Integrators who build welding and machine-tending cells keep asking us for a seventh axis: a floor track that carries an industrial robot along a line. Plan on 60 a year. We sell it bare, and the customer brings robot, motors and controller. It has to carry 1,000 kg of robot, tool and work over 2 m between its end stops, on a bed of about 4 m, at 1.4 m/s, with 2.6 kN of steady thrust and 7.8 kN at peak. The robot's emergency stop can put 15 kN m into its base, in any direction.

The cell gives us a strip of concrete 4.8 by 1.5 m, counting everything that sticks out or swings out, and the floor may be 20 mm out of level. We may drill it. The robot's base must sit no higher than 500 mm. Robots differ, so each comes with a base plate drilled to suit. The controller runs one or two servo motors: 2 kW, 6.4 N m at 3,000 rpm, three times that at peak, 130 mm square flange, 110 mm spigot, four M8 on 145 mm, 24 mm shaft up to 60 mm long. Robot and motor cables are up to 15 mm thick, need a 120 mm bend radius, and come with plugs up to 25 mm across. Anything electric riding along gets 24 V DC and 30 W.

There's a fence round it, but also spatter and dust, and nobody will remember to grease it. Aim for 1,000 kg without robot and motors; customers' forklifts stop at 1,500 kg. We have fabrication, machining and finishing in house, and good contacts for castings, mouldings, extrusions, gears and catalogue parts. Our mills reach 2.5 m; the long grinder takes 4 m.

---

**1. What the robot does to the track**

The emergency stop governs, not the weight. With rails 750 mm apart, 15 kN m puts 15 / 0.75 = 20 kN up on one rail and down on the other. Payload and carriage come to about 1,380 kg, so the 7.8 kN peak gives 7,800 / 1,380 = 5.7 m/s².

Weight alone can't hold the track down. Some 2,150 kg of track and payload over a half-width of 0.56 m resists about 12 kN m, so it must be anchored.

**2. Guiding: two wide-set roller rails**

I choose two size 45 roller rails with three blocks each. Two blocks a side stand under the robot, 750 mm apart, so the robot sits on a square and tilts alike both ways: 10 kN a block, or 14 kN on one block if the stop acts diagonally, plus 2.5 kN of payload, against a 92 kN rating. The third pair carries the drive end of the deck. A 500 mm gauge would raise the 20 kN to 30 kN, and the strip has room for the wide one.

**3. Driving: two pinions on two racks**

A 50 mm ball screw of 40 mm lead needs 2,100 rpm for 1.4 m/s. With about 3 m of it free, it whirls near 800 rpm, so it loses.

I use helical racks of module 3 and pinions of 28 teeth, which travel 280 mm a turn. At 10:1 the pinion turns at 300 rpm, which is 1.4 m/s. One motor gives 6.4 × 10 × 0.9 / 0.0446 m = 1.3 kN, half of what is asked. Two give 2.6 kN, and 7.8 kN at peak. Each gearbox then sees 19.2 × 10 = 192 N m against its 210 N m. The controller can also preload two drives against each other to take out backlash.

Each gearbox stands on a slotted plate, and a jack screw sets its mesh.

**4. A bed that is thick only where it needs to be**

The bed is a weldment in S235: two 8 mm webs under the rails, six 8 mm cross ribs, 8 mm sides and a 10 mm floor. Sleeves bring the edges of the side holes to 20 mm, and frames those of the floor's 30 openings. Solid 20 mm sides and floor would add about 260 kg before the saving in sleeves and frames. Webs and ribs slot into each other and locate themselves for welding. Four tie plates in the end bays lead the thrust from webs to sides.

Each rail seat is a 120 × 20 bar, faced to 16 mm on the welded bed. It is made of two lengths, 2,380 and 1,620 mm, butt welded over a rib and a foot. Our mills can't take 4 m, so the bed is milled one end at a time, then ground over its full length in one set-up.

**5. Holding it to the floor**

Twelve feet at 760 mm pitch have M16 levelling studs. Each 120 mm pad is held by two clamps with M12 bonded anchors, for 10 kN. The emergency stop pulls 15 / 1.12 = 13.4 kN on one side; two pads near the robot share it, 6.7 kN each. Acting diagonally, it lifts one block with 14.1 − 2.5 = 11.6 kN; a rib right under that block passes 0.935 / 1.12 of it, 9.7 kN, to its pad. Fixings in concrete are reckoned at 1.5 times the pull, with no such factor on the weight that helps, so clamps and anchors must hold (1.5 × 14.1 − 2.5) × 0.935 / 1.12 = 15.6 kN a pad. At 10 kN they miss that; the clamps' leverage, the sideways push when the stop twists the track about the vertical, and the anchors' size and depth in the customer's concrete, have to be worked out.

**6. Covers that cost no travel**

Bellows that fold to a tenth of 2 m would take about 200 mm at each end. Fixed folded covers take none. They reach in over the rails at 402 mm, so the robot plate has to stand above them.

The deck, 840 × 1,900 × 20 mm, runs below the covers. Two risers 75 mm high lift a 15 mm robot plate to 437 mm, with 20 mm between it and the covers. Ribs and inner risers stiffen it. The robot's base plate screws through the plate into the risers, 600 mm apart, with M16 threads tapped to suit.

**7. Stopping a runaway**

A sensor sees the deck 250 mm before the buffers. From there the controller's speed monitor must allow only 0.35 m/s. From 1.4 m/s the drives need 28 mm to react and 163 mm to brake, 191 mm in all. A limit switch is touched at 221 mm and cuts the drives. The buffers then take ½ × 1,380 × 0.35² = 85 J. A full-speed hit would be 1,350 J, which they don't take. A power cut can bring just that, so each end needs shock absorbers and a plate that stop it; their stroke has to be worked out and may cost travel. The model below has neither these end stops, nor strong enough anchors, nor a chain that keeps to the cables' bend radius, and all three hold up its release, as does the fatigue life of the bed's welds, which has yet to be worked out.

**8. Oil, cables and leads**

- A 24 V, 30 W pump rides on the deck and feeds six blocks and two felt pinions that oil the racks. Everything it feeds rides along too, so 4 mm copper tube will do and no hose has to flex.
- One closed chain of nominal size 35 × 100 mm lies in a loop of 135 mm radius on the centre line. At the far end its loop passes through a notch in the end plate.
- A closed duct, 97 × 37 mm inside, brings the cables from the near end to the chain. Plugs are drawn through one by one; the chain's lids open.
- Sensors, switches and pump plug into one distribution box under the first cover.

**9. Making sixty a year**

- Flat and folded pieces: laser and press brake, with no tooling to pay off. Inside bend radii equal the sheet up to 5 mm.
- Bed and robot plate: welded, stress relieved at 600 °C, then machined.
- Deck: laser-cut, then milled for block seats and pads.
- Gearbox plates: milled, with face and bore in one set-up.
- Foot pads, the discs that retain the pinions, and felt spindles: turned.
- Bought: rails, blocks, racks, rack brushes, pinions, gearboxes, chain, pump, buffers, switches, sensors.

**10. Assembly and service**

1. Weld, relieve, machine and paint the bed. Fit the duct while the bed is on trestles, then the feet.
2. Fit the chain's fixed end, box and sensors. Screw down the rails; set the racks to pitch before drilling for their pins.
3. Slide on the blocks and lower the deck, with its front rack brushes in place. Blocks on one side bear on shoulders; the others have 2 mm to find their place.
4. Lower each drive through the deck and jack it into mesh. Add felts, rear brushes, oil lines and chain.
5. Bolt on the end plates with buffers before any powered move. Fit covers, pump and switches, and last the robot plate.

Covers come off with seven screws each. Switches and pump have screw terminals, so their leads stay in place.

**11. Check against the brief**

- 1,000 kg load: met by the blocks, with 2.5 kN on each of four against 92 kN; bed sag to be tested.
- 2 m travel: missed as yet. The present buffers leave 4,000 − 1,900 − 2 × 50 = 2,000 mm between them, but don't stop a full-speed hit, and the stroke of shock absorbers that do isn't known. The switches are touched 29 mm before each end.
- 1.4 m/s: met over the middle 1,170 mm only; the outer 250 mm at each end are slow zones, and braking down to their speed takes another 163 mm. End stops for a full-speed hit would let the zones shrink.
- 2.6 and 7.8 kN thrust: just reached on paper with two motors, with no margin for the friction of blocks and seals; to be tested. Friction will eat into it, and a smaller pinion costs speed: may the thrust count at the racks?
- 15 kN m: met by the blocks, with 14.1 + 2.5 = 16.6 kN on the worst, or 15 / 0.75 / 2 = 10 kN sideways on each of four in a twist about the vertical, against 92 kN; missed by the anchors, which hold 10 kN a pad where 15.6 kN is needed. I estimate about 150 MPa at the cross ribs' windows and 1 mrad of tilt at the robot's base, both to be tested.
- Strip 4.8 × 1.5 m: met as drawn, 1,240 mm wide and about 4,290 mm long with the chain's loop out. The clamps, shock absorbers and larger chain loop still to come must fit in the 130 mm left on each side and 510 mm in length.
- Floor 20 mm out: met by the studs, which stand about 100 mm above their lock nuts.
- Base height 500 mm: met with base plates up to 43 mm thick; they lie at 437 mm, or 457 mm above the lowest floor.
- Various base plates: met if they reach the risers, 600 mm apart; do all the customers' plates?
- Motor flange and shaft: met, with a 130 mm flange, 110 mm spigot, M8 on 145 mm, 24 mm bore and 62 mm of room for the shaft.
- Cables: bend radius missed by about 2 mm as drawn, and by 12 mm at worst; the edges of the chain's inner lids lie 110.5 mm from the bend's centre, so a 15 mm cable drawn tight over them bends to 110.5 + 7.5 = 118 mm. If the chain closes to its own limit of 125 mm, that becomes 100.5 + 7.5 = 108 mm. The chain must be one that bends no tighter than 140 mm, which gives about 123 mm; its links, its length and the height of its bracket have to be worked out. Plugs fit singly; the last ones pass cables already lying in the duct, to be tested with the customer's set.
- 24 V, 30 W aboard: met, as only the pump draws power there, 30 W.
- Spatter, dust and greasing: the pump oils rails and racks from a 1 litre tank, whose level contact tells the cabinet when it runs low; how long a filling lasts has to be worked out. The covers don't shield the racks, which lie open between them; life to be tested. Two brushes a rack hang from the deck, one in front of the pinion and one behind the felt, and sweep the teeth ahead of both, each way. None stands between the two, where it would take off the fresh oil.
- 1,000 kg: missed. That stays the nominal figure, but the pieces add up to an estimated 1,150 kg. The forklift limit of 1,500 kg is met. Taking 150 kg out would cost stiffness: will the buyer accept it? Each track is weighed, and its lifting papers give that mass.

**Trade-offs I accept**

- Stress relief helps the welds where the ribs meet the rail seats and keeps the machined bed true, so that step can't be skipped. The welds' fatigue life isn't shown by it, and stays open until it is worked out before release.
- The end stops rely on the controller's speed monitor. I accept that in the model only, not in a track that is sold.
- The chain's loop sweeps about 240 mm beyond the far end plate.
- The motors stand upright behind the robot, which must be programmed to keep off them.

design.py (build123d, millimetres) builds the pieces and their assembly, and ends with product, the parts list, where each made piece names the folder of its shop programs. Part 1 of 4:

FILE: design.py
"""Seventh-axis floor track for an industrial robot: 4 m bed, 2 m stroke, 1000 kg load, twin rack drive.

x runs across the bed and y along it. The axis is sold bare: the buyer flanges on two servo motors that suit the robot's controller.
It works inside a fence, anchored to the floor. The structure is sized for a robot whose emergency stop gives 15 kN m at its base.
"""
import math

from build123d import *


# Bed: a weldment of plates and flats, stress relieved at 600 C before its seats are cut
# Cut edges of pieces too long for the tumbler, covers and duct too, are dressed with a flap disc before coating
BED_L = 4000
BED_Z = 35  # underside
WALL_T = 20
PLATE_T = 8  # webs, ribs, and the sides between their holes
SIDE_X = 520  # outer face
FLOOR_Z, FLOOR_X = 230, 282
FLOOR_T = 10  # the floor between its openings
SIDE_H = FLOOR_Z - FLOOR_T - BED_Z
FOOT_PITCH, FOOT_N = 760, 6
FOOT_YS = [(i - (FOOT_N - 1) / 2) * FOOT_PITCH for i in range(FOOT_N)]
BAY_PITCH = 750
BAY_YS = [i * BAY_PITCH for i in range(-2, 3)]
SIDE_HOLE_D, SIDE_HOLE_Z, SIDE_HOLE_PITCH = 50, 130, 175
SIDE_HOLE_YS = [y + i * SIDE_HOLE_PITCH for y in BAY_YS for i in (-1, 0, 1)][1:]
SLEEVE_D, SLEEVE_L = 60, WALL_T - PLATE_T  # behind each side hole, where the lifting bars bear
OPENING_W, OPENING_L, OPENING_R, OPENING_X, OPENING_PITCH = 180, 110, 30, 160, 210
FRAME_T, FRAME_RIM = WALL_T - FLOOR_T, 10  # a frame stiffens each row of three openings from below
FLOOR_SLOT, FLOOR_SLOT_YS = (530, 80), BAY_YS[:3]  # under the duct
WEB_X = 356  # middle of the web under each rail
WEB_WINDOW, WEB_WINDOW_PITCH = (195, 125), 235
RIB_WINDOWS = [(165, 280), (435, 90)]  # middle and width
RIB_WINDOW_H, WINDOW_R = 105, 25
LAP_Z, LAP_W = 130, PLATE_T + 0.3  # webs and ribs slot into each other
FLAT_W, FLAT_T = 30, 6  # bar of the kerbs
SEAT_W, SEAT_T, SEAT_Z = 120, 16, 250  # faced to this thickness on the welded bed
SEAT_JOINT = FOOT_PITCH / 2  # no mill takes 4 m: two bars a side are butt welded over a cross rib and a foot, the sides over different ones
SEAT_LS = {s: BED_L / 2 - s * SEAT_JOINT for s in (1, -1)}  # left and right bar, ground over as one on the bed
RAIL_SEAT_X = 345  # where the rail's ground face begins
FIXING_W, FIXING_H, FIXING_T = 100, 150, 20  # welded to web and floor plate
FIXING_Z = FLOOR_Z - FLOOR_T - FIXING_H / 2
EDGE_BREAK, HANDLED_RIM = 0.5, 400  # end plates, deck and robot plate are chamfered round every rim of this length or more
THIN_T, STOUT_T = 3, 5  # sheet of the sensors' brackets and of the loaded pieces
TIE_L, TIE_W = FOOT_PITCH - PLATE_T, SIDE_X - WEB_X - 1.5 * PLATE_T  # in each end bay a plate takes the thrust from web to side plate
TIE_X, TIE_Y, TIE_Z = SIDE_X - PLATE_T - TIE_W / 2, FOOT_YS[-1] - FOOT_PITCH / 2, BED_Z + SIDE_H
TIE_WINDOW, TIE_WINDOW_YS = (130, 90), (-275, -105, 65)  # from the plate's middle
LEAD_X, LEAD_Y, WEB_LEAD_Z = -21, -1948, 160  # the leads' way in front of the first rib
LEAD_HOLE_D, GROMMET_LIP, LEAD_D, LEAD_LIFT = 44, 4, 6, 9
SILL_Z = BED_Z + (SIDE_H - RIB_WINDOW_H) / 2
LEAD_Z = SILL_Z + LEAD_LIFT

# Feet: each is set with a flat spanner on the nut that jams its pad.
# On site every pad is held down by two clamps on its flat rim, each with an M12 bonded anchor, for 10 kN a pad.
# That is too little: 15.6 kN is needed, and clamps and anchors for it have yet to be worked out.
FOOT_X, FOOT_REACH, FOOT_W, FOOT_T = 560, 70, 110, 25
GUSSET_T, GUSSET_H, GUSSET_NOSE, GUSSET_TOP = 15, 133, 45, 18
PAD_D, PAD_RIM, PAD_FLAT, PAD_H, PAD_BOSS_D, PAD_ROUND = 120, 10, 14, 24, 40, 4
PAD_STUD_L = 20
STUD_D, STUD_L = 16, 165

# End plates and buffers
END_W, END_H, END_T, END_R = 1050, 375, 12, 18
NOTCH_W, NOTCH_R = 300, 10
END_SCREW_X, END_SCREW_ZS = 320, (95, 155)
BUFFER_X, BUFFER_Z, BUFFER_D, BUFFER_L, BUFFER_BACK, BUFFER_STUD = 380, 342, 56, 50, 3, 25
STRIKE_W, STRIKE_H, STRIKE_T, STRIKE_HOLES = 70, 60, 10, 46  # a pad in each corner of the deck meets the buffer's whole face
STRIKE_THREAD_L, STRIKE_DRILL_L = 18, 22

# Covers
COVER_T, COVER_N, COVER_GAP = 1.5, 4, 2
COVER_PITCH = BED_L / COVER_N
COVER_Z, COVER_X, COVER_LIP, COVER_CHAMFER, SKIRT_Z = 402, 352, 22, 10, 188
COVER_YS = [(i - (COVER_N - 1) / 2) * COVER_PITCH for i in range(COVER_N)]
SEAM_YS = [y + COVER_PITCH / 2 for y in COVER_YS[:-1]]
COVER_SCREW_XS, COVER_SCREW_END = (418, 470), 20
SKIRT_SCREW_Z, SKIRT_SCREW_YS = 207, (-410, 0, 410)
POST_W, POST_LAP, POST_X, POST_SCREW_Z = 70, 35, 360, 200
ANGLE_W, ANGLE_TOP, ANGLE_LEG, ANGLE_SCREW_Z = 76, 35, 43, 366

# Size 45 roller rail and square block, DIN 645-1
RAIL_X, RAIL_Z, RAIL_L, RAIL_W, RAIL_H, RAIL_WAIST = 375, 263, 3980, 45, 38, 34
RAIL_PITCH, RAIL_HOLES, RAIL_HOLE_D, RAIL_SINK_D, RAIL_SINK = 52.5, 76, 14, 20, 17
RAIL_YS = [(i - (RAIL_HOLES - 1) / 2) * RAIL_PITCH for i in range(RAIL_HOLES)]
CAP_T, FOOT_CHAMFER = 4, 1  # the chamfer of rail and rack clears the root of their shoulder
BLOCK_W, BLOCK_H, BLOCK_GAP, BLOCK_STEEL, BLOCK_L, BLOCK_SEAL = 86, 70, 8, 106, 141, 6
BLOCK_HOLES, BLOCK_THREAD, BLOCK_THREAD_L, BLOCK_CAP_H, BLOCK_STRIP = 60, 10, 17, 56, 2
ORING_BORE, ORING_CORD, ORING_SEAT = 10, 1.5, 1.2  # round the oil port, squeezed 20%
BLOCK_YS = (-620, 130, 1080)
BLOCK_PORT, PORT_BOSS_D, GALLERY = 62, 16, 3  # the top oil port lies in a return cap, on an adapter
PORT_YS = [y + BLOCK_PORT for y in BLOCK_YS]

# Helical racks and pinions, module 3, 10 mm transverse pitch
MODULE, PRESSURE_ANGLE, TOOTH_PITCH, BACKLASH = 3, 20, 10, 0.2
HELIX = math.degrees(math.acos(math.pi * MODULE / TOOTH_PITCH))
PINION_TEETH, FELT_TEETH = 28, 16
PINION_R, FELT_R = (n * TOOTH_PITCH / math.tau for n in (PINION_TEETH, FELT_TEETH))
DRIVE_X, DRIVE_Y = 232, 890
PITCH_X = DRIVE_X + PINION_R
RACK_Z, RACK_H, RACK_BACK, RACK_L, RACK_GAP = 260, 29, 26, 1000, 0.2
RACK_YS = [(i - 1.5) * RACK_L for i in range(4)]
RACK_SET_L = RAIL_L  # the outer ends are cut back, and stand clear of the end plates as the rails do
RACK_HOLE_X = PITCH_X + RACK_BACK - 9
RACK_SCREW_YS, RACK_DOWEL_YS, RACK_HOLE_D = [(i - 3.5) * 125 for i in range(8)], (-465, 465), 10
PINION_L, HUB_D, HUB_ROUND, KEYWAY_ROUND = 66, 56, 2, 0.5
SHAFT_D, KEY_W, KEY_H, KEY_L, KEY_SUNK, KEY_PROUD = 32, 10, 8, 50, 5, 3.3  # DIN 6885 A
RETAINER_D, RETAINER_T, WEDGE_WASHER = 44, 8, (13, 19.5, 2.5)

# Carriage
DECK_X, DECK_FRONT, DECK_REAR, DECK_T, SKIM = 420, -720, 1180, 20, 1
BLOCK_SINK, BLOCK_FLOAT, BLOCK_SCREW_SINK = 5, 2, 7  # the blocks at +x bear on a shoulder, and those at -x find their own place
DECK_UNDER = RAIL_Z + BLOCK_H - BLOCK_SINK
DECK_Z = DECK_UNDER + DECK_T
DECK_EDGE_Z = DECK_Z - (DECK_T - BLOCK_SINK) / 2  # the middle of what is left over a block
TRAVEL = (-BED_L / 2 + BUFFER_L - DECK_FRONT, BED_L / 2 - BUFFER_L - DECK_REAR)
DECK_WINDOW, DECK_WINDOW_Y = (550, 850), -195  # between the risers
VANE_L = 280  # this much of the deck's edge at each end covers a sensor until the buffers are met
DECK_RELIEFS = [(355, DECK_FRONT + VANE_L, 30), (370, 230, DECK_REAR - VANE_L)]  # under the covers: from x, between two y
CABLE_WINDOW, CABLE_WINDOW_Y = (460, 110), 445
PINION_WAY = (112, 104)
DRIVE_PAD_XS, DRIVE_PAD_YS = (98, 320), (745, 1028)
BLOCK_SEAT_L, SEAT_CORNER = 164, 9
CLAMP_X, CLAMP_YS = 40, (300, 560, 780, 1000)  # tapped for the clamps of the buyer's cables
DECK_EYE_X, DECK_EYE_YS = 200, (-660, 300, 560)  # tapped for lifting eyes; the fitted deck hangs level from the rear four

# Robot plate: welded to two risers, two inner risers and three ribs, stress relieved, then milled above and below.
# The robot's base plate is screwed on from above, into M16 holes that are tapped to suit through the plate into the risers.
RISER_X, RISER_T, RISER_H, RISER_L = 300, 30, 75, 950
RISER_PAD_W, RISER_PAD_END = 40, 250  # milled on the deck
INNER_X, INNER_T, GRID_H = 120, 10, 70
GRID_YS, GRID_T, GRID_PLAY = (-480, -80, 200), 12, 0.3  # ribs and inner risers slot into each other
GRID_WINDOW, GRID_WINDOW_Z = (100, 42), 31  # for the robot's cables, this far under the plate
DOWEL_D, DOWEL_DEPTH, DOWEL_SLOT = 8, 17, 12  # one dowel stands in a hole of the deck and the other in a slot
PIN_WALL, PIN_SLOT, PIN_TAPER = 1.5, 1, 1.8  # ISO 8752, 8.5 to 8.8 across before it is driven in
TABLE_W, TABLE_L, TABLE_Y = 920, 960, -240
TABLE_T = 15
TABLE_UNDER = DECK_Z - SKIM + RISER_H
TABLE_HOLE_D, TABLE_HOLE_Y = 165, -280
TABLE_SCREW_YS, TABLE_SCREW_L = (-655, 145), 110  # beside the blocks, flush and painted over
DECK_DOWEL_DEPTH, DOWEL_PROUD, DOWEL_PLAY = 11, 7, 0.03
EYE_X, EYE_Y = 390, 40  # tapped for lifting eyes
STRIKER_YS, STRIKER_SPARE_Y, STRIKER_HOLE_XS = (-580, 200), -520, (335, 365, 395)
STRIKER_W, STRIKER_T, STRIKER_ROOT, STRIKER_KNEE, STRIKER_TIP, STRIKER_Z = 20, 8, 322, 533, 616, 342
ROOT_W, ROOT_TAPER = 40, 40  # the striker widens under the plate

# Planetary gearboxes, 10 : 1, for 130 mm frame servo motors: 110 spigot, M8 on 145, 24 mm shaft
RATIO = 10
GEARBOX_D, GEARBOX_H, MOTOR_FLANGE, MOTOR_FLANGE_T = 120, 189, 130, 40
MOTOR_SPIGOT, MOTOR_PCD, MOTOR_SHAFT, MOTOR_SHAFT_ROOM = 110, 145, 24, 62  # takes a shaft that stands up to 60 out of its flange
KEY_HOLE_D, KEY_HOLE_X, KEY_HOLE_Z = 10, -20, 170  # the key's way to the screw that clamps the motor's shaft
SCALLOPS, SCALLOP_D, SCALLOP_H = 8, 11, 12  # pockets for the screws of the motor flange
SPIGOT_D, SPIGOT_L, GEARBOX_PCD, GEARBOX_THREAD_L = 80, 25, 100, 16
JOURNAL_D, BEARING_D, BEARING_W, BEARING_ZS = 40, 68, 19, (-14, 36)  # 32008 taper rollers
INPUT_D, INPUT_BEARING_D, INPUT_BEARING_W, INPUT_BEARING_Z = 40, 68, 15, 122  # 6008
RING_D, STAGE_Z, STAGE_H, SEAL_D, SEAL_W, SEAL_LIP = 90, 74, 30, 55, 8, 38
MOUNT_W, MOUNT_L, MOUNT_T, MOUNT_RIM, MOUNT_RIM_W = 150, 250, 15, 5, 10
MOUNT_Z = DECK_Z - SKIM
GEARBOX_Z = MOUNT_Z + MOUNT_T
MOUNT_SLOTS = [(x, y) for y in (-100, 100) for x in (-50, 0, 50)]
MOUNT_ADJUST = 6
ADJUSTER_X, ADJUSTER_W, ADJUSTER_L, ADJUSTER_H, ADJUSTER_HOLES, JACK_L = 128, 25, 70, 20, 44, 50

# Lubrication: pump, metering manifold, six blocks and two felt pinions
FELT_X, FELT_Y, FELT_H, FELT_BORE = PITCH_X - FELT_R, 1120, 25, 12
FELT_Z = RACK_Z + (RACK_H - FELT_H) / 2
HOLDER_W, HOLDER_L, HOLDER_T, HOLDER_HOLES, HOLDER_HOLE_D = 76, 40, 16, 46, 11  # the wide holes let the mesh be set
SPINDLE_HEX, SPINDLE_THREAD, SPINDLE_PITCH, SPINDLE_RELIEF, SPINDLE_WAY = 17, 14, 1, (12.4, 2), 26
SPINDLE_JOURNAL, SPINDLE_PORT = FELT_BORE - 0.1, 2
SPINDLE_SHOULDER = FELT_Z + FELT_H + 0.3 - DECK_Z
SPINDLE_END, SPINDLE_BORE, SPINDLE_BORE_L, SPINDLE_PORT_Z = -93, 7, 83.5, -65  # from the holder's underside
CLIP_GROOVE_D, CLIP_GROOVE_W, CLIP_T, CLIP_Z = 11.5, 1.1, 1, -89.8  # DIN 471
CLIP_W, CLIP_LUG, CLIP_LUG_W, CLIP_GAP, CLIP_HOLE = 1.8, 3.3, 3.4, 3.3, 1.7
BRUSH_YS, BRUSH_W, BRUSH_L, BRISTLE_L = (720, 1165), 25, 26, 15  # one in front of the pinion and one behind the felt
BRUSH_X = PITCH_X - MODULE - 0.2 - BRISTLE_L - BRUSH_W / 2  # drawn with the bristles pressed back to the tips of the teeth
BRUSH_HOLES, BRUSH_THREAD_L = 14, 12
TUBE_D, TUBE_WALL, TUBE_R = 4, 0.5, 12
MANIFOLD, MANIFOLD_Y, MANIFOLD_NUT, MANIFOLD_DEPTH, PORT_PITCH = (100, 40, 30), 650, 8, 14, 12
MANIFOLD_HOLES = [(-20, -6), (20, -6)]
BANJO_D, BANJO_H, BANJO_REACH, BANJO_STOP, BANJO_THREAD, BANJO_THREAD_L = 14, 12, 22, 10, 8, 8
SEALING_RING = (8.2, 11.5, 1)  # DIN 7603, one on each face of a banjo eye and within BANJO_H
TUBE_ZS = (DECK_Z + BANJO_H / 2, DECK_Z + HOLDER_T + BANJO_H / 2)
TUBE_XS, TUBE_INNER_X, TUBE_REAR_Y = (326, 334), 86, 1040
SADDLE_YS, SADDLE_SCREW_X, SADDLE_H, LEAD_SADDLE = (-250, 400), 344, 12, (-150, 1148)
SADDLE_SLOTS = [SADDLE_SCREW_X - x for x in TUBE_XS]
TUBE_CLIP_X, TUBE_CLIP_REACH = -195, 11
PUMP_X, PUMP_Y, PUMP_Z = -340, 1160, 533  # its mounting face, and the underside of its lid
PUMP_LID, PUMP_HEAD, PUMP_TANK, PUMP_BACK_T = (108, 165, 16), (96, 115, 99), (92, 128, 116), 8
PUMP_HEAD_Y, PUMP_OUTLET = 12, (15, -95)
PUMP_INLETS = [(-22, 70), (-20, 34)]  # x and z of the supply lead and of the level contact's lead
PUMP_PANEL, PUMP_PANEL_Z, PUMP_GAUGE, PUMP_NECK = (80, 50, 1.5), 62, (40, 18), 18
PUMP_SCREWS = [(y, z) for y in (-45, 5) for z in (30, 55)]
STAND_Y, STAND_W, STAND_T, STAND_FOOT, STAND_TOP, STAND_SCREW_X, STAND_HOLES = 1135, 90, 6, 48, 602, -305, 56

# Closed cable chain, 35 x 100 inside
LINK_PITCH, LINK_H, LINK_W, LINK_ROOM, LINK_LID, LINK_PIN, LINK_PLAY = 62.5, 55, 126, 100, 4, 16, 0.3
LINK_RANGE, FIRST_LINK_RANGE, LID_GAPS = (-2, 29), (0, 31), (2, 7.2)  # a free chain bends to R125
CHAIN_R, CHAIN_LINKS, CHAIN_START_Y, CHAIN_END_Y = 135, 25, 960, 1310
CHAIN_Z, CHAIN_RISE = FLOOR_Z + LINK_H / 2, 300  # the pin of the fixed end, and that of the moving end above it
CHAIN_END_L, CHAIN_END_T, CHAIN_END_HOLE, CHAIN_END_HOLES, EAR_GAP = 65, 5, 45, 36, 56
COMB_TEETH, COMB_PITCH, COMB_TOOTH = 4, 25, (20, 20, 3)  # every cable is tied to a tooth at both ends of the chain
STRAP_W, STRAP_T, STRAP_HEAD = 4.8, 1.3, (8, 7.9, 5.6)
TOWER_W, TOWER_FOOT, TOWER_REACH, TOWER_RIB = 164, 80, 118, 75
TOWER_Z = FLOOR_Z + CHAIN_RISE
TOWER_SCREWS = [(x, y) for x in (-58, 58) for y in (1115, 1150)]

# Cable duct: a closed box, from the outer face of the near end plate to the chain's fixed end
DUCT_W, DUCT_H, DUCT_T, DUCT_FLANGE = 100, 40, 1.5, 15
DUCT_START_Y, DUCT_END_Y = -BED_L / 2 - END_T, 850
DUCT_L, DUCT_Y = DUCT_END_Y - DUCT_START_Y, (DUCT_START_Y + DUCT_END_Y) / 2
DUCT_TOP_L = DUCT_L / 2  # its top is folded in two lengths, which butt under the carriage
DUCT_STUD_YS, DUCT_STUD_L, DUCT_STUD_HOLE_D = (-1830, -1070, -310, 780), 25, 8  # through the floor plate
WELD_STUD_FLANGE, WELD_STUD_NECK = (7.5, 1), (5.3, 2)  # ISO 13918 PT, M6

# Switches, sensors and their distribution box
SWITCH_X, SWITCH_YS, SWITCH_Z, LEVER_L, ROLLER_D = 555, (-1800, 960), 290, 55, 18
SWITCH_BODY, SWITCH_HEAD, SWITCH_HOLES = (30, 30, 64), 26, [(-10.5, -18), (10.5, -74)]
SWITCH_LID_T = 8  # over the terminals
PERCH_W, PERCH_ZS, PERCH_SCREW_Z, PERCH_HOLES = 45, (146, 181, 280), 157, 22
GLAND_OFFSET, COIL_R = 30, 34
HOME_LANE, SWITCH_LANES = 421, (449, 435)  # where the leads run side by side
COMB_LANE, LANE_PITCH = -1.5 * COMB_PITCH, 6.5
PUMP_LANES, EARTH_LANE = (COMB_LANE - LANE_PITCH, COMB_LANE), COMB_LANE + LANE_PITCH
EDGE_CLIP = (12, 14, 25)
EARTH_D, EARTH_STUD, EARTH_POINT, LOCK_WASHER = 5, (420, -1815), (-150, 1110), (6.4, 11, 0.7)  # on a tie plate and on the deck
EARTH_STUD_L, EARTH_NUT_H = 25, 5.2
LUG_W, LUG_T, LUG_REACH, LUG_TUBE, LUG_BORE, LUG_BARREL = 10, 1.7, 18, 5.5, 3.8, 8
SLOW_ZONE = 250  # before each pair of buffers
HOME_X, HOME_Y, HOME_L = 423, BED_L / 2 - BUFFER_L - SLOW_ZONE, 50
HOME_ARM_X, HOME_ARM_W, HOME_ARM_H, HOME_FOOT, HOME_SCREW_XS = 448, 30, 135, 58, (33, 49)
BOX, BOX_X, BOX_Y, BOX_HOLES = (54, 140, 20), 465, -1815, 124  # on a tie plate, under the first cover
BOX_PORTS = [(x, y) for x in (-13, 13) for y in (-50, -20, 10)]
PIN_CIRCLE, PIN_D, INSERT_D, PORT_DEEP, PLUG_THREAD_L, PLUG_H = 5, 1, 8.2, 9, 8, 42  # M12 A, IEC 61076-2-101
TRUNK_Y, TRUNK_D, TRUNK_BORE, TRUNK_H = 42, 23, 18, 22  # M23, 19 pins
PLUG_TOP = TIE_Z + BOX[2] + PLUG_H

# Fasteners by thread size
CLEARANCE = {4: 4.5, 5: 5.5, 6: 6.6, 8: 9, 10: 11, 12: 13.5, 16: 17.5}
COUNTERBORE = {8: (15, 9), 10: (18, 11)}
COUNTERSINK = {6: (13.4, 4), 16: (33.6, 10)}  # ISO 10642: head and key
CAP_HEAD = {4: (7, 3), 5: (8.5, 4), 6: (10, 5), 8: (13, 6), 10: (16, 8), 12: (18, 10), 16: (24, 14)}
ACROSS_FLATS = {6: 10, 8: 13, 12: 18, 16: 24}
BUTTON_HEAD = {5: (9.5, 2.75, 3)}
LOCK_NUT, DOME_NUT = (5.2, 7), (9.6, 17.1, 24, 14.4)  # ISO 7040 M6 and DIN 1587 M12
WASHER = {6: (6.4, 12, 1.6), 8: (8.4, 16, 1.6), 10: (10.5, 20, 2), 12: (13, 24, 2.5), 16: (17, 30, 3)}

SIDES = (1, -1)
PX, NX, PY, NY, UP, DOWN = (1, 0, 0), (-1, 0, 0), (0, 1, 0), (0, -1, 0), (0, 0, 1), (0, 0, -1)
ON = (Align.CENTER, Align.CENTER, Align.MIN)
UNDER = (Align.CENTER, Align.CENTER, Align.MAX)
STANDING = (Align.CENTER, Align.MIN)
HANGING = (Align.CENTER, Align.MAX)

# Middle lines (x, z) of the bent pieces
COVER_LINE = [(COVER_X - SIDE_X + COVER_T / 2, -COVER_LIP), (COVER_X - SIDE_X + COVER_T / 2, -COVER_T / 2), (COVER_T / 2 - COVER_CHAMFER, -COVER_T / 2),
              (COVER_T / 2, -COVER_T / 2 - COVER_CHAMFER), (COVER_T / 2, SKIRT_Z - COVER_Z)]
POST_LINE = [(POST_X - SIDE_X + PLATE_T, -STOUT_T / 2), (-STOUT_T / 2, -STOUT_T / 2), (-STOUT_T / 2, BED_Z + SIDE_H - POST_LAP - COVER_Z + COVER_T)]
ANGLE_LINE = [(-ANGLE_TOP, -STOUT_T / 2), (-STOUT_T / 2, -STOUT_T / 2), (-STOUT_T / 2, -ANGLE_LEG)]
STRIKER_LINE = [(STRIKER_ROOT - STRIKER_KNEE, -STRIKER_T / 2), (0, -STRIKER_T / 2), (0, STRIKER_Z - TABLE_UNDER), (STRIKER_TIP - STRIKER_KNEE, STRIKER_Z - TABLE_UNDER)]
TOWER_LINE = [(-TOWER_FOOT, STOUT_T / 2), (-STOUT_T / 2, STOUT_T / 2), (-STOUT_T / 2, TOWER_Z - DECK_Z - STOUT_T / 2), (TOWER_REACH, TOWER_Z - DECK_Z - STOUT_T / 2)]
STAND_LINE = [(STAND_T / 2, STAND_TOP - DECK_Z), (STAND_T / 2, STAND_T / 2), (STAND_FOOT, STAND_T / 2)]
PERCH_LINE = [(STOUT_T / 2, PERCH_ZS[0] - PERCH_SCREW_Z), (STOUT_T / 2, PERCH_ZS[1] - PERCH_SCREW_Z),
              (SWITCH_X - SIDE_X - STOUT_T / 2, PERCH_ZS[1] - PERCH_SCREW_Z), (SWITCH_X - SIDE_X - STOUT_T / 2, PERCH_ZS[2] - PERCH_SCREW_Z)]
DUCT_LINE = [(s * x, z) for s in (-1, 1) for x, z in (((DUCT_W - DUCT_T) / 2, DUCT_H - DUCT_T / 2), ((DUCT_W - DUCT_T) / 2, 1.5 * DUCT_T), (DUCT_W / 2 + DUCT_FLANGE, 1.5 * DUCT_T))[::s]]
HOME_LINE = [(0, HOME_ARM_H), (0, THIN_T / 2), (HOME_FOOT, THIN_T / 2)]

# Holes of the bent pieces: a point on the face that each enters
COVER_TOP_HOLES = [(x - SIDE_X, s * (COVER_PITCH / 2 - COVER_SCREW_END), 0) for x in COVER_SCREW_XS for s in SIDES]
COVER_SKIRT_HOLES = [(COVER_T, y, SKIRT_SCREW_Z - COVER_Z) for y in SKIRT_SCREW_YS]
POST_TAPS = [(x - SIDE_X + PLATE_T, s * COVER_SCREW_END, 0) for x in COVER_SCREW_XS for s in SIDES]
POST_HOLES = [(0, s * COVER_SCREW_END, POST_SCREW_Z - COVER_Z + COVER_T) for s in SIDES]
ANGLE_X = sum(COVER_SCREW_XS) / 2
ANGLE_TAPS = [(-COVER_SCREW_END, x - ANGLE_X, 0) for x in COVER_SCREW_XS]
ANGLE_HOLES = [(0, x - ANGLE_X, ANGLE_SCREW_Z - COVER_Z + COVER_T) for x in COVER_SCREW_XS]
STRIKER_TAPS = [(x - STRIKER_KNEE, 0, 0) for x in STRIKER_HOLE_XS]
TOWER_HOLES = [(y - DECK_REAR, x, STOUT_T) for x, y in TOWER_SCREWS]
TOWER_END_HOLES = [(CHAIN_END_Y - CHAIN_END_HOLE - DECK_REAR, s * CHAIN_END_HOLES / 2, TOWER_Z - DECK_Z) for s in SIDES]
STAND_FOOT_HOLES = [(STAND_SCREW_X - PUMP_X, s * STAND_HOLES / 2, STAND_T) for s in SIDES]
STAND_PUMP_HOLES = [(STAND_T, PUMP_Y + y - STAND_Y, PUMP_Z + z - DECK_Z) for y, z in PUMP_SCREWS]
PERCH_FOOT_HOLES = [(STOUT_T, s * PERCH_HOLES / 2, 0) for s in SIDES]
PERCH_TAPS = [(SWITCH_X - SIDE_X, y, SWITCH_Z + z - PERCH_SCREW_Z) for y, z in SWITCH_HOLES]
HOME_FOOT_HOLES = [(x, 0, THIN_T) for x in HOME_SCREW_XS]
HOME_SENSOR_HOLE, HOME_SENSOR_HOLE_D = [(-THIN_T / 2, 0, DECK_EDGE_Z - TIE_Z)], 12.5

# Holes of the flat pieces, each in its own plane
SKIRT_TAPS = [(y + dy, SKIRT_SCREW_Z - BED_Z) for y in COVER_YS for dy in SKIRT_SCREW_YS]
POST_SIDE_HOLES = [(y + dy, POST_SCREW_Z - BED_Z) for y in SEAM_YS for _, dy, _ in POST_HOLES]
SWITCH_SIDE_TAPS = [(y + dy, PERCH_SCREW_Z - BED_Z) for y in SWITCH_YS for _, dy, _ in PERCH_FOOT_HOLES]
GLAND_TAPS = [(y + GLAND_OFFSET, LEAD_Z - BED_Z) for y in SWITCH_YS]
TIE_TAPS = {5: [(HOME_Y - TIE_Y, HOME_ARM_X + x - TIE_X) for x in HOME_SCREW_XS] + [(s * BOX_HOLES / 2 - BOX_Y - TIE_Y, BOX_X - TIE_X) for s in SIDES],
            6: [(-EARTH_STUD[1] - TIE_Y, EARTH_STUD[0] - TIE_X)]}
FLOOR_TAPS = [(CHAIN_START_Y - CHAIN_END_HOLE, s * CHAIN_END_HOLES / 2) for s in SIDES]
FLOOR_STUD_HOLES = [(y, 0) for y in DUCT_STUD_YS]
END_TAPS = [(s * x, ANGLE_SCREW_Z - BED_Z) for s in SIDES for x in COVER_SCREW_XS]
SEAT_RAIL_TAPS = [(y - BED_L / 2, 0) for y in RAIL_YS]
SEAT_RACK_TAPS = [(y + dy - BED_L / 2, RACK_HOLE_X - RAIL_X) for y in RACK_YS for dy in RACK_SCREW_YS]
SEAT_DOWELS = [(y + dy - BED_L / 2, RACK_HOLE_X - RAIL_X) for y in RACK_YS for dy in RACK_DOWEL_YS]
FIXING_TAPS = [(END_SCREW_X - WEB_X + (PLATE_T + FIXING_W) / 2, z - FIXING_Z) for z in END_SCREW_ZS]
FOOT_TAP = (FOOT_X - SIDE_X - FOOT_REACH / 2, 0)
BLOCKS = [(s * RAIL_X, y) for s in SIDES for y in BLOCK_YS]
BLOCK_GRID = [(i * BLOCK_HOLES / 2, j * BLOCK_HOLES / 2) for i in SIDES for j in SIDES]
BLOCK_SCREWS = [(x + dx, y + dy) for x, y in BLOCKS for dx, dy in BLOCK_GRID]
OIL_PORTS = [(s * RAIL_X, y) for s in SIDES for y in PORT_YS]
STRIKE_X = DECK_X - STRIKE_W / 2
STRIKE_SCREWS = [(s * STRIKE_HOLES / 2, DECK_EDGE_Z - BUFFER_Z) for s in SIDES]
DECK_EDGE_TAPS = {e: [(s * STRIKE_X + x, y - e * STRIKE_T, DECK_EDGE_Z - DECK_UNDER) for s in SIDES for x, _ in STRIKE_SCREWS] for e, y in zip(SIDES, (DECK_REAR, DECK_FRONT))}
TABLE_SCREWS = [(s * RISER_X, y) for s in SIDES for y in TABLE_SCREW_YS]
TABLE_DOWELS = [(s * RISER_X, TABLE_HOLE_Y) for s in SIDES]
DECK_EYES = [(s * DECK_EYE_X, y) for s in SIDES for y in DECK_EYE_YS]
MOUNT_SCREWS = [(s * DRIVE_X + x, DRIVE_Y + y) for s in SIDES for x, y in MOUNT_SLOTS]
ADJUSTER_SCREWS = [(s * ADJUSTER_X, DRIVE_Y + i * ADJUSTER_HOLES / 2) for s in SIDES for i in SIDES]
HOLDER_SCREWS = [(s * FELT_X + i * HOLDER_HOLES / 2, FELT_Y) for s in SIDES for i in SIDES]
BRUSH_SCREWS = [(s * BRUSH_X, y + i * BRUSH_HOLES / 2) for y in BRUSH_YS for s in SIDES for i in SIDES]
STAND_SCREWS = [(STAND_SCREW_X, STAND_Y + y) for _, y, _ in STAND_FOOT_HOLES]
MANIFOLD_SCREWS = [(x, MANIFOLD_Y + y) for x, y in MANIFOLD_HOLES]
SADDLE_SCREWS = [(s * SADDLE_SCREW_X, y) for s in SIDES for y in SADDLE_YS]
TUBE_CLIP_SCREW = (TUBE_CLIP_X, TUBE_REAR_Y + TUBE_CLIP_REACH)
DECK_TAPS = {16: TABLE_SCREWS, 10: MOUNT_SCREWS + DECK_EYES, 8: ADJUSTER_SCREWS + HOLDER_SCREWS + STAND_SCREWS + TOWER_SCREWS,
             6: [EARTH_POINT] + [(s * CLAMP_X, y) for s in SIDES for y in CLAMP_YS], 5: MANIFOLD_SCREWS + SADDLE_SCREWS + [LEAD_SADDLE, TUBE_CLIP_SCREW]}
TABLE_HOLES = [(x, y - TABLE_Y) for x, y in TABLE_SCREWS]
TABLE_STRIKER_HOLES = [(s * x, y - TABLE_Y) for s in SIDES for y in (*STRIKER_YS, STRIKER_SPARE_Y) for x in STRIKER_HOLE_XS]
TABLE_EYES = [(s * EYE_X, EYE_Y - TABLE_Y) for s in SIDES]
GEARBOX_HOLES = [(GEARBOX_PCD / 2 * math.cos(a), GEARBOX_PCD / 2 * math.sin(a)) for a in (math.radians(45 + 90 * i) for i in range(4))]
MOTOR_HOLES = [(x * MOTOR_PCD / GEARBOX_PCD, y * MOTOR_PCD / GEARBOX_PCD) for x, y in GEARBOX_HOLES]

# Oil tubes, by their corners, from the manifold's middle; the same piece turned over serves the other side
PORT_X = MANIFOLD[0] / 2 + MANIFOLD_NUT - MANIFOLD_DEPTH
FRONT_TUBE = [(PORT_X, -PORT_PITCH, 0), (TUBE_XS[0], -PORT_PITCH, 0), (TUBE_XS[0], PORT_YS[0] - MANIFOLD_Y, 0), (RAIL_X - BANJO_STOP, PORT_YS[0] - MANIFOLD_Y, 0)]
MIDDLE_TUBE = [(PORT_X, 0, 0), (TUBE_XS[1], 0, 0), (TUBE_XS[1], PORT_YS[1] - MANIFOLD_Y, 0), (RAIL_X - BANJO_STOP, PORT_YS[1] - MANIFOLD_Y, 0)]
REAR_TUBE, FELT_TUBE = ([(PORT_X, PORT_PITCH, 0), (TUBE_INNER_X, PORT_PITCH, 0), (TUBE_INNER_X, TUBE_REAR_Y - MANIFOLD_Y, 0), (x, TUBE_REAR_Y - MANIFOLD_Y, 0),
                         (x, y - BANJO_STOP - MANIFOLD_Y, 0)] for x, y in ((RAIL_X, PORT_YS[2]), (FELT_X, FELT_Y)))
FEED_X, FEED_Y = PUMP_X + PUMP_OUTLET[0], PUMP_Y + PUMP_OUTLET[1] - MANIFOLD_Y
FEED_TUBE = [(-PORT_X, 0, 0), (FEED_X, 0, 0), (FEED_X, FEED_Y, 0), (FEED_X, FEED_Y, PUMP_Z - MANIFOLD_NUT + MANIFOLD_DEPTH - TUBE_ZS[1])]


# The chain is pre-tensioned: its lower run rises from the fixed end to a bend that hangs clear of the floor plate and moves at half the carriage's speed
def chain_track(along, bend_y):
    """The point (y, z) that lies this far along the chain's path, from its fixed end."""
    reach, height = bend_y - CHAIN_START_Y, CHAIN_RISE - CHAIN_R
    lower_run = math.sqrt(reach ** 2 + height ** 2 - CHAIN_R ** 2)
    slope = math.atan2(height, reach) - math.atan2(CHAIN_R, lower_run)
    turn = min(slope + max(along - lower_run, 0) / CHAIN_R, math.pi)
    straight = along - lower_run - (turn - slope) * CHAIN_R
    return bend_y + CHAIN_R * math.sin(turn) + straight * math.cos(turn), CHAIN_Z + height - CHAIN_R * math.cos(turn) + straight * math.sin(turn)


def solve(error, low, high):
    for _ in range(45):
        middle = (low + high) / 2
        low, high = (middle, high) if error(middle) < 0 else (low, middle)
    return low


def pins_round(bend_y):
    """The pins from the fixed end to the moving end, a pitch apart."""
    along, pins = 0, [(CHAIN_START_Y, CHAIN_Z)]
    for _ in range(CHAIN_LINKS):
        along += solve(lambda step: math.dist(chain_track(along + step, bend_y), pins[-1]) - LINK_PITCH, LINK_PITCH, 1.1 * LINK_PITCH)
        pins.append(chain_track(along, bend_y))
    return pins


def chain_pins(travel):
    middle = (CHAIN_START_Y + CHAIN_END_Y + travel + CHAIN_LINKS * LINK_PITCH - math.pi * CHAIN_R) / 2
    return pins_round(solve(lambda y: pins_round(y)[-1][0] - CHAIN_END_Y - travel, middle - LINK_PITCH / 2, middle + LINK_PITCH / 2))


def headings(pins):
    return [math.degrees(math.atan2(round(b[1] - a[1], 6), b[0] - a[0])) for a, b in zip(pins, pins[1:])]


def chain_turns(travel):
    """The angle at each pin."""
    ways = headings(chain_pins(travel))
    return [b - a for a, b in zip([0] + ways, ways)]


CHAIN_PINS = chain_pins(0)


# Sketches that several pieces share
def bend_radius(thickness):
    return thickness if thickness < 6 else 1.5 * thickness


def bent_section(line, thickness):
    """The section of a bent strip in the XZ plane, from its middle line."""
    with BuildSketch(Plane.XZ) as section:
        with BuildLine():
            FilletPolyline(*line, radius=bend_radius(thickness) + thickness / 2)
        trace(line_width=thickness)
    return section.sketch


def handled_rims(face):
    return [wire for wire in face.wires() if wire.length >= HANDLED_RIM]


def handled_edges(plate):
    """The edges that a hand meets, on both faces of a flat plate."""
    return [edge for face in plate.faces().filter_by(Plane.XY) for rim in handled_rims(face) for edge in rim.edges()]


def turned_section(points):
    """Half a turned section in the XZ plane, from its corners (radius, z)."""
    with BuildSketch(Plane.XZ) as section:
        with BuildLine():
            Polyline(*points, close=True)
        make_face()
    return section.sketch


def facing(points, way):
    """A place at each point, its z along way."""
    return [Location(Plane(point, z_dir=way)) for point in points]


def gear_section(teeth, backlash):
    """Transverse section of a helical involute gear, with a tooth centred on +X."""
    pitch_r = teeth * TOOTH_PITCH / math.tau
    pressure = math.atan(math.tan(math.radians(PRESSURE_ANGLE)) / math.cos(math.radians(HELIX)))
    base_r, root_r, tip_r = pitch_r * math.cos(pressure), pitch_r - 1.25 * MODULE, pitch_r + MODULE
    start_r = max(base_r, root_r)
    thickness = TOOTH_PITCH / 2 - backlash / math.cos(math.radians(HELIX)) / math.cos(pressure)

    def flank(r, middle, side):
        roll = math.acos(min(base_r / r, 1))
        a = middle + side * (thickness / 2 / pitch_r + math.tan(pressure) - pressure - math.tan(roll) + roll)
        return r * math.cos(a), r * math.sin(a)

    radii = [start_r + (tip_r - start_r) * (i / 5) ** 1.5 for i in range(6)]
    with BuildSketch() as section:
        with BuildLine():
            for middle in (i * math.tau / teeth for i in range(teeth)):
                for side in SIDES:
                    Spline(*(flank(r, middle, side) for r in radii))
                    Line(flank(root_r, middle, side), flank(start_r, middle, side))
                RadiusArc(flank(tip_r, middle, 1), flank(tip_r, middle, -1), tip_r)
                RadiusArc(flank(root_r, middle + math.tau / teeth, -1), flank(root_r, middle, 1), root_r)
        make_face()
    return section.sketch.face()


def helical_teeth(teeth, width, backlash):
    """Left-handed teeth from z = 0 to width; at half the width a tooth is centred on +X."""
    twist = -math.degrees(width * math.tan(math.radians(HELIX)) / (teeth * TOOTH_PITCH / math.tau))
    return Solid.extrude_linear_with_rotation(gear_section(teeth, backlash).rotate(Axis.Z, -twist / 2), (0, 0, 0), (0, 0, width), twist)


def rail_section(play=0):
    w, waist, h = RAIL_W / 2 + play, RAIL_WAIST / 2 + play, RAIL_H + play
    slope = w - waist
    with BuildSketch(Plane.YZ) as section:
        with BuildLine():
            Polyline((0, 0), (w - FOOT_CHAMFER, 0), (w, FOOT_CHAMFER), (w, 13), (waist, 13 + slope), (waist, 29 - slope), (w, 29), (w, h - 1.5), (w - 1.5, h), (0, h), close=True)
        make_face()
        mirror(about=Plane.YZ)
    return section.sketch


# The bed
def side_outline():
    with BuildSketch() as outline:
        Rectangle(BED_L, SIDE_H, align=STANDING)
        with Locations(*((y, SIDE_HOLE_Z - BED_Z) for y in SIDE_HOLE_YS)):
            Circle(SIDE_HOLE_D / 2, mode=Mode.SUBTRACT)
    return outline.sketch


def drilled_side(outer_z, way):
    """The posts' screws enter the outer face, behind the skirt."""
    with BuildPart() as plate:
        extrude(side_outline(), amount=PLATE_T)
        with Locations(*SKIRT_TAPS):
            Hole(5 / 2)
        with Locations(*facing([(x, y, outer_z) for x, y in POST_SIDE_HOLES], way)):
            CounterSinkHole(CLEARANCE[6] / 2, COUNTERSINK[6][0] / 2, counter_sink_angle=90)
    return plate.part


def make_side_plate():
    return drilled_side(0, DOWN)


def make_switch_side_plate():
    with BuildPart() as plate:
        add(drilled_side(PLATE_T, UP))
        with Locations(*SWITCH_SIDE_TAPS):
            Hole(5 / 2)
        with Locations(*GLAND_TAPS):  # M12 x 1.5 for the switches' leads
            Hole(12 / 2)
    return plate.part


def make_side_sleeve():
    with BuildPart() as sleeve:
        Cylinder(SLEEVE_D / 2, SLEEVE_L, align=ON)
        Hole(SIDE_HOLE_D / 2)
    return sleeve.part


def web_outline():
    with BuildSketch() as outline:
        Rectangle(BED_L, SEAT_Z - BED_Z, align=STANDING)
        with Locations(*((y, 0) for y in FOOT_YS)):
            Rectangle(LAP_W, LAP_Z - BED_Z, align=STANDING, mode=Mode.SUBTRACT)
        with Locations(*((y + FOOT_PITCH / 2, SIDE_H / 2 + 5) for y in FOOT_YS[:-1])):
            with GridLocations(WEB_WINDOW_PITCH, 0, 3, 1):
                RectangleRounded(*WEB_WINDOW, WINDOW_R, mode=Mode.SUBTRACT)
        with Locations((LEAD_Y, WEB_LEAD_Z - BED_Z)):
            Circle(LEAD_HOLE_D / 2, mode=Mode.SUBTRACT)
    return outline.sketch


def make_web():
    with BuildPart() as web:
        extrude(web_outline(), amount=PLATE_T)
    return web.part


def rib_outline():
    """A horn bears each rail seat on both sides of its web; the weld runs round the seat's outer edge."""
    horn_in, horn_out, horn_top, end = FLOOR_X + FLAT_T + 2 * PLATE_T, FLOOR_X + SEAT_W + PLATE_T, SEAT_Z - BED_Z, SIDE_X - PLATE_T
    with BuildSketch() as outline:
        Polygon((horn_in, SIDE_H), (end, SIDE_H), (horn_out, horn_top), (horn_in, horn_top), align=None)
        mirror(about=Plane.YZ)
        Rectangle(2 * end, SIDE_H, align=STANDING)
        with Locations(*((s * WEB_X, LAP_Z - BED_Z) for s in SIDES)):
            Rectangle(LAP_W, SIDE_H, align=STANDING, mode=Mode.SUBTRACT)
        for x, width in RIB_WINDOWS:
            with Locations(*((s * x, SIDE_H / 2) for s in SIDES)):
                RectangleRounded(width, RIB_WINDOW_H, WINDOW_R, mode=Mode.SUBTRACT)
    return outline.sketch


def make_cross_rib():
    with BuildPart() as rib:
        extrude(rib_outline(), amount=PLATE_T)
    return rib.part


def tie_outline():
    with BuildSketch() as outline:
        Rectangle(TIE_L, TIE_W)
        with Locations(*((y, 0) for y in TIE_WINDOW_YS)):
            RectangleRounded(*TIE_WINDOW, WINDOW_R, mode=Mode.SUBTRACT)
    return outline.sketch


def make_tie_plate():
    """X points to the bed's end and Y outward; turned over, it serves the next corner."""
    with BuildPart() as plate:
        extrude(tie_outline(), amount=STOUT_T / 2, both=True)
        for d, places in TIE_TAPS.items():
            with Locations(*places):
                Hole(d / 2)
    return plate.part

def floor_outline():
    with BuildSketch() as outline:
        Rectangle(BED_L, 2 * FLOOR_X)
        with Locations(*((y, 0) for y in BAY_YS)):
            with GridLocations(OPENING_PITCH, 2 * OPENING_X, 3, 2):
                RectangleRounded(OPENING_L, OPENING_W, OPENING_R, mode=Mode.SUBTRACT)
        with Locations(*((y, 0) for y in FLOOR_SLOT_YS)):
            RectangleRounded(*FLOOR_SLOT, OPENING_R, mode=Mode.SUBTRACT)
        with Locations((LEAD_Y, -LEAD_X)):  # the pump's leads leave the duct here
            Circle(LEAD_HOLE_D / 2, mode=Mode.SUBTRACT)
    return outline.sketch


def make_floor_plate():
    with BuildPart() as plate:
        extrude(floor_outline(), amount=FLOOR_T)
        with Locations(*FLOOR_TAPS):
            Hole(6 / 2)
        with Locations(*FLOOR_STUD_HOLES):
            Hole(DUCT_STUD_HOLE_D / 2)
    return plate.part


def frame_outline():
    with BuildSketch() as outline:
        Rectangle(2 * OPENING_PITCH, 2 * FRAME_RIM)
        with GridLocations(OPENING_PITCH, 0, 3, 1):
            RectangleRounded(OPENING_L + 2 * FRAME_RIM, OPENING_W + 2 * FRAME_RIM, OPENING_R + FRAME_RIM)
            RectangleRounded(OPENING_L, OPENING_W, OPENING_R, mode=Mode.SUBTRACT)
    return outline.sketch


def make_floor_frame():
    with BuildPart() as frame:
        extrude(frame_outline(), amount=FRAME_T)
    return frame.part


def make_kerb():
    with BuildPart() as kerb:
        Box(BED_L, FLAT_T, FLAT_W, align=ON)
    return kerb.part


def in_seat(holes, length):
    return [(x, y) for x, y in holes if x > -length]


def seat_bar(length):
    """It ends with the bed at x = 0. The rail's middle lies on X and the rack toward -Y; both bear against a shoulder."""
    edge, corner = FLOOR_X - RAIL_X, (Align.MAX, Align.MIN, Align.MIN)
    with BuildPart() as seat:
        with Locations((0, edge, 0)):
            Box(length, SEAT_W, SEAT_T, align=corner)
        for start, end, z in ((RAIL_SEAT_X - RAIL_X, RAIL_W / 2, RAIL_Z), (edge, PITCH_X + RACK_BACK - RAIL_X, RACK_Z)):
            with Locations((0, start, z - SEAT_Z)):
                Box(length, end - start, SEAT_T, align=corner, mode=Mode.SUBTRACT)
        for holes, d in ((SEAT_RAIL_TAPS, 12), (SEAT_RACK_TAPS, 8), (SEAT_DOWELS, DOWEL_D)):
            with Locations(*in_seat(holes, length)):
                Hole(d / 2)
    return seat.part


def make_left_seat():
    return seat_bar(SEAT_LS[1])


def make_right_seat():
    with BuildPart() as seat:
        add(seat_bar(SEAT_LS[-1]))
        mirror(about=Plane.XZ, mode=Mode.REPLACE)
    return seat.part


def make_fixing_block():
    with BuildPart() as block:
        Box(FIXING_W, FIXING_H, FIXING_T, align=ON)
        with Locations(*FIXING_TAPS):
            Hole(16 / 2)
    return block.part


def make_foot_base():
    with BuildPart() as base:
        Box(FOOT_REACH, FOOT_W, FOOT_T, align=ON)
        with Locations(FOOT_TAP):
            Hole(STUD_D / 2)
    return base.part


def gusset_outline():
    with BuildSketch() as outline:
        Polygon((0, 0), (FOOT_REACH, 0), (FOOT_REACH, GUSSET_NOSE), (GUSSET_TOP, GUSSET_H), (0, GUSSET_H), align=None)
        fillet(outline.vertices().filter_by(lambda v: v.X > 0 and v.Y > 0), 10)
    return outline.sketch


def make_foot_gusset():
    with BuildPart() as gusset:
        extrude(gusset_outline(), amount=GUSSET_T)
    return gusset.part


def make_foot_pad():
    with BuildPart() as pad:
        with BuildSketch(Plane.XZ) as section:
            Polygon((0, 0), (PAD_D / 2, 0), (PAD_D / 2, PAD_RIM), (PAD_D / 2 - PAD_FLAT, PAD_RIM), (PAD_BOSS_D / 2, PAD_H), (0, PAD_H), align=None)
            fillet(section.vertices().group_by(Axis.X)[-1].sort_by(Axis.Y)[-1], PAD_ROUND)
        revolve(axis=Axis.Z)
        chamfer(pad.faces().sort_by(Axis.Z)[0].edges(), 1)
        Hole(STUD_D / 2)
    return pad.part


def end_outline():
    with BuildSketch() as outline:
        RectangleRounded(END_W, END_H, END_R, align=STANDING)
        with Locations((0, FLOOR_Z - BED_Z)):  # lets the chain's bend through
            Rectangle(NOTCH_W, END_H, align=STANDING, mode=Mode.SUBTRACT)
        fillet(outline.vertices().filter_by(lambda v: abs(abs(v.X) - NOTCH_W / 2) < 1), NOTCH_R)
        with Locations(*((s * END_SCREW_X, z - BED_Z) for s in SIDES for z in END_SCREW_ZS)):
            Circle(CLEARANCE[16] / 2, mode=Mode.SUBTRACT)
        with Locations(*((s * BUFFER_X, BUFFER_Z - BED_Z) for s in SIDES)):
            Circle(CLEARANCE[12] / 2, mode=Mode.SUBTRACT)
    return outline.sketch


def make_end_plate():
    with BuildPart() as plate:
        extrude(end_outline(), amount=END_T)
        chamfer(handled_edges(plate), EDGE_BREAK)
        with Locations(*END_TAPS):
            Hole(5 / 2)
    return plate.part


def make_cover():
    with BuildPart() as cover:
        extrude(bent_section(COVER_LINE, COVER_T), amount=(COVER_PITCH - COVER_GAP) / 2, both=True)
        with Locations(*facing(COVER_TOP_HOLES, UP), *facing(COVER_SKIRT_HOLES, PX)):
            Hole(CLEARANCE[6] / 2, COVER_T)
    return cover.part


def make_cover_post():
    with BuildPart() as post:
        extrude(bent_section(POST_LINE, STOUT_T), amount=POST_W / 2, both=True)
        with Locations(*POST_TAPS):
            Hole(5 / 2, STOUT_T)
        with Locations(*facing(POST_HOLES, PX)):
            Hole(6 / 2, STOUT_T)
    return post.part


def make_cover_angle():
    with BuildPart() as angle:
        extrude(bent_section(ANGLE_LINE, STOUT_T), amount=ANGLE_W / 2, both=True)
        with Locations(*ANGLE_TAPS):
            Hole(5 / 2, STOUT_T)
        with Locations(*facing(ANGLE_HOLES, PX)):
            Hole(CLEARANCE[5] / 2, STOUT_T)
    return angle.part


def make_duct():
    """Top and sides of the box, with a flange along each foot."""
    with BuildPart() as duct:
        extrude(bent_section(DUCT_LINE, DUCT_T), amount=DUCT_TOP_L / 2, both=True)
    return duct.part


def duct_bottom_outline():
    with BuildSketch() as outline:
        Rectangle(DUCT_L, DUCT_W + 2 * DUCT_FLANGE)
        with Locations((LEAD_Y - DUCT_Y, -LEAD_X)):  # round the floor's grommet
            Circle(LEAD_HOLE_D / 2 + GROMMET_LIP + 1, mode=Mode.SUBTRACT)
    return outline.sketch


def make_duct_bottom():
    with BuildPart() as bottom:
        extrude(duct_bottom_outline(), amount=DUCT_T)
    return bottom.part


def make_switch_bracket():
    with BuildPart() as bracket:
        extrude(bent_section(PERCH_LINE, STOUT_T), amount=PERCH_W / 2, both=True)
        with Locations(*facing(PERCH_FOOT_HOLES, PX)):
            Hole(CLEARANCE[5] / 2, STOUT_T)
        with Locations(*facing(PERCH_TAPS, PX)):
            Hole(4 / 2, STOUT_T)
    return bracket.part


def make_sensor_bracket():
    with BuildPart() as bracket:
        extrude(bent_section(HOME_LINE, THIN_T), amount=HOME_ARM_W / 2, both=True)
        with Locations(*HOME_FOOT_HOLES):
            Hole(CLEARANCE[5] / 2, THIN_T)
        with Locations(*facing(HOME_SENSOR_HOLE, NX)):
            Hole(HOME_SENSOR_HOLE_D / 2, THIN_T)
    return bracket.part


# The carriage
def deck_outline():
    with BuildSketch() as outline:
        with Locations((0, DECK_FRONT)):
            Rectangle(2 * DECK_X, DECK_REAR - DECK_FRONT, align=STANDING)
        for x, start, end in DECK_RELIEFS:
            with Locations(*((s * (x + 100), (start + end) / 2) for s in SIDES)):
                RectangleRounded(200, end - start, WINDOW_R, mode=Mode.SUBTRACT)
        with Locations(*((s * DECK_X, y) for s in SIDES for y in (DECK_FRONT, DECK_REAR))):  # notches for the strike pads
            Rectangle(2 * (STRIKE_W + 1), 2 * STRIKE_T, mode=Mode.SUBTRACT)
        with Locations((0, DECK_WINDOW_Y)):
            RectangleRounded(*DECK_WINDOW, WINDOW_R, mode=Mode.SUBTRACT)
        with Locations((0, CABLE_WINDOW_Y)):
            RectangleRounded(*CABLE_WINDOW, WINDOW_R, mode=Mode.SUBTRACT)
        with Locations(*((s * DRIVE_X, DRIVE_Y) for s in SIDES)):
            SlotOverall(*PINION_WAY, mode=Mode.SUBTRACT)
        with Locations(*((s * FELT_X, FELT_Y) for s in SIDES)):
            Circle(SPINDLE_WAY / 2, mode=Mode.SUBTRACT)
    return outline.sketch


def make_deck():
    seat_w, pad_z = 2 * (DECK_X - RAIL_X + BLOCK_W / 2), DECK_T - SKIM
    with BuildPart() as deck:
        extrude(deck_outline(), amount=DECK_T)
        chamfer(handled_edges(deck), EDGE_BREAK)
        with BuildSketch():  # block seats, open to the side
            for s, room in zip(SIDES, (0, BLOCK_FLOAT)):
                with Locations(*((s * DECK_X, y) for y in BLOCK_YS)):
                    RectangleRounded(seat_w + 2 * room, BLOCK_SEAT_L, SEAT_CORNER)
        extrude(amount=BLOCK_SINK, mode=Mode.SUBTRACT)
        with BuildSketch(Plane.XY.offset(DECK_T)):  # pads for the gearbox plates and the risers
            with Locations(*((s * sum(DRIVE_PAD_XS) / 2, sum(DRIVE_PAD_YS) / 2) for s in SIDES)):
                RectangleRounded(DRIVE_PAD_XS[1] - DRIVE_PAD_XS[0], DRIVE_PAD_YS[1] - DRIVE_PAD_YS[0], SEAT_CORNER)
            with Locations(*((s * RISER_X, DECK_FRONT) for s in SIDES)):
                RectangleRounded(RISER_PAD_W, 2 * (RISER_PAD_END - DECK_FRONT), SEAT_CORNER)
        extrude(amount=-SKIM, mode=Mode.SUBTRACT)
        with Locations(*((x, y, DECK_T) for x, y in BLOCK_SCREWS)):
            CounterBoreHole(CLEARANCE[BLOCK_THREAD] / 2, COUNTERBORE[BLOCK_THREAD][0] / 2, BLOCK_SCREW_SINK)
        with BuildSketch(Plane.XY.offset(pad_z)):
            with Locations(TABLE_DOWELS[0]):
                Circle(DOWEL_D / 2)
            with Locations(TABLE_DOWELS[1]):
                SlotOverall(DOWEL_SLOT, DOWEL_D + DOWEL_PLAY)
        extrude(amount=-DECK_DOWEL_DEPTH, mode=Mode.SUBTRACT)
        with Locations(*BRUSH_SCREWS):
            Hole(CLEARANCE[5] / 2)
        with Locations(*OIL_PORTS):  # M8 x 1 oil ways
            Hole(BANJO_THREAD / 2)
        for d, places in DECK_TAPS.items():
            with Locations(*places):
                Hole(d / 2)
        with Locations(*facing(DECK_EDGE_TAPS[1], PY), *facing(DECK_EDGE_TAPS[-1], NY)):
            Hole(6 / 2, STRIKE_THREAD_L)
            Hole(5 / 2, STRIKE_DRILL_L)
    return deck.part


def make_strike_pad():
    with BuildPart() as pad:
        Box(STRIKE_W, STRIKE_H, STRIKE_T, align=UNDER)
        with Locations(*STRIKE_SCREWS):
            CounterSinkHole(CLEARANCE[6] / 2, COUNTERSINK[6][0] / 2, counter_sink_angle=90)
    return pad.part


def make_riser():
    """The foot is z = 0."""
    with BuildPart() as riser:
        Box(RISER_L, RISER_T, RISER_H, align=ON)
        with Locations(*((y - TABLE_Y, 0) for y in TABLE_SCREW_YS)):
            Hole(CLEARANCE[16] / 2)
        with Locations(*facing([(TABLE_HOLE_Y - TABLE_Y, 0, 0)], DOWN)):
            Hole(DOWEL_D / 2, DOWEL_DEPTH)
    return riser.part


def inner_riser_outline():
    with BuildSketch() as outline:
        Rectangle(RISER_L, GRID_H, align=HANGING)
        with Locations(*((y - TABLE_Y, -GRID_H / 2) for y in GRID_YS)):
            Rectangle(GRID_T + GRID_PLAY, GRID_H, align=HANGING, mode=Mode.SUBTRACT)
    return outline.sketch


def make_inner_riser():
    with BuildPart() as riser:
        extrude(inner_riser_outline(), amount=INNER_T / 2, both=True)
    return riser.part


def plate_rib_outline():
    with BuildSketch() as outline:
        Rectangle(2 * RISER_X - RISER_T, GRID_H, align=HANGING)
        with GridLocations(2 * INNER_X, 0, 2, 1):
            Rectangle(INNER_T + GRID_PLAY, GRID_H / 2, align=HANGING, mode=Mode.SUBTRACT)
        with Locations((0, -GRID_WINDOW_Z)):
            RectangleRounded(*GRID_WINDOW, 15, mode=Mode.SUBTRACT)
    return outline.sketch


def make_plate_rib():
    with BuildPart() as rib:
        extrude(plate_rib_outline(), amount=GRID_T / 2, both=True)
    return rib.part


def table_outline():
    with BuildSketch() as outline:
        RectangleRounded(TABLE_W, TABLE_L, 3)
        with Locations((0, TABLE_HOLE_Y - TABLE_Y)):
            Circle(TABLE_HOLE_D / 2, mode=Mode.SUBTRACT)
    return outline.sketch
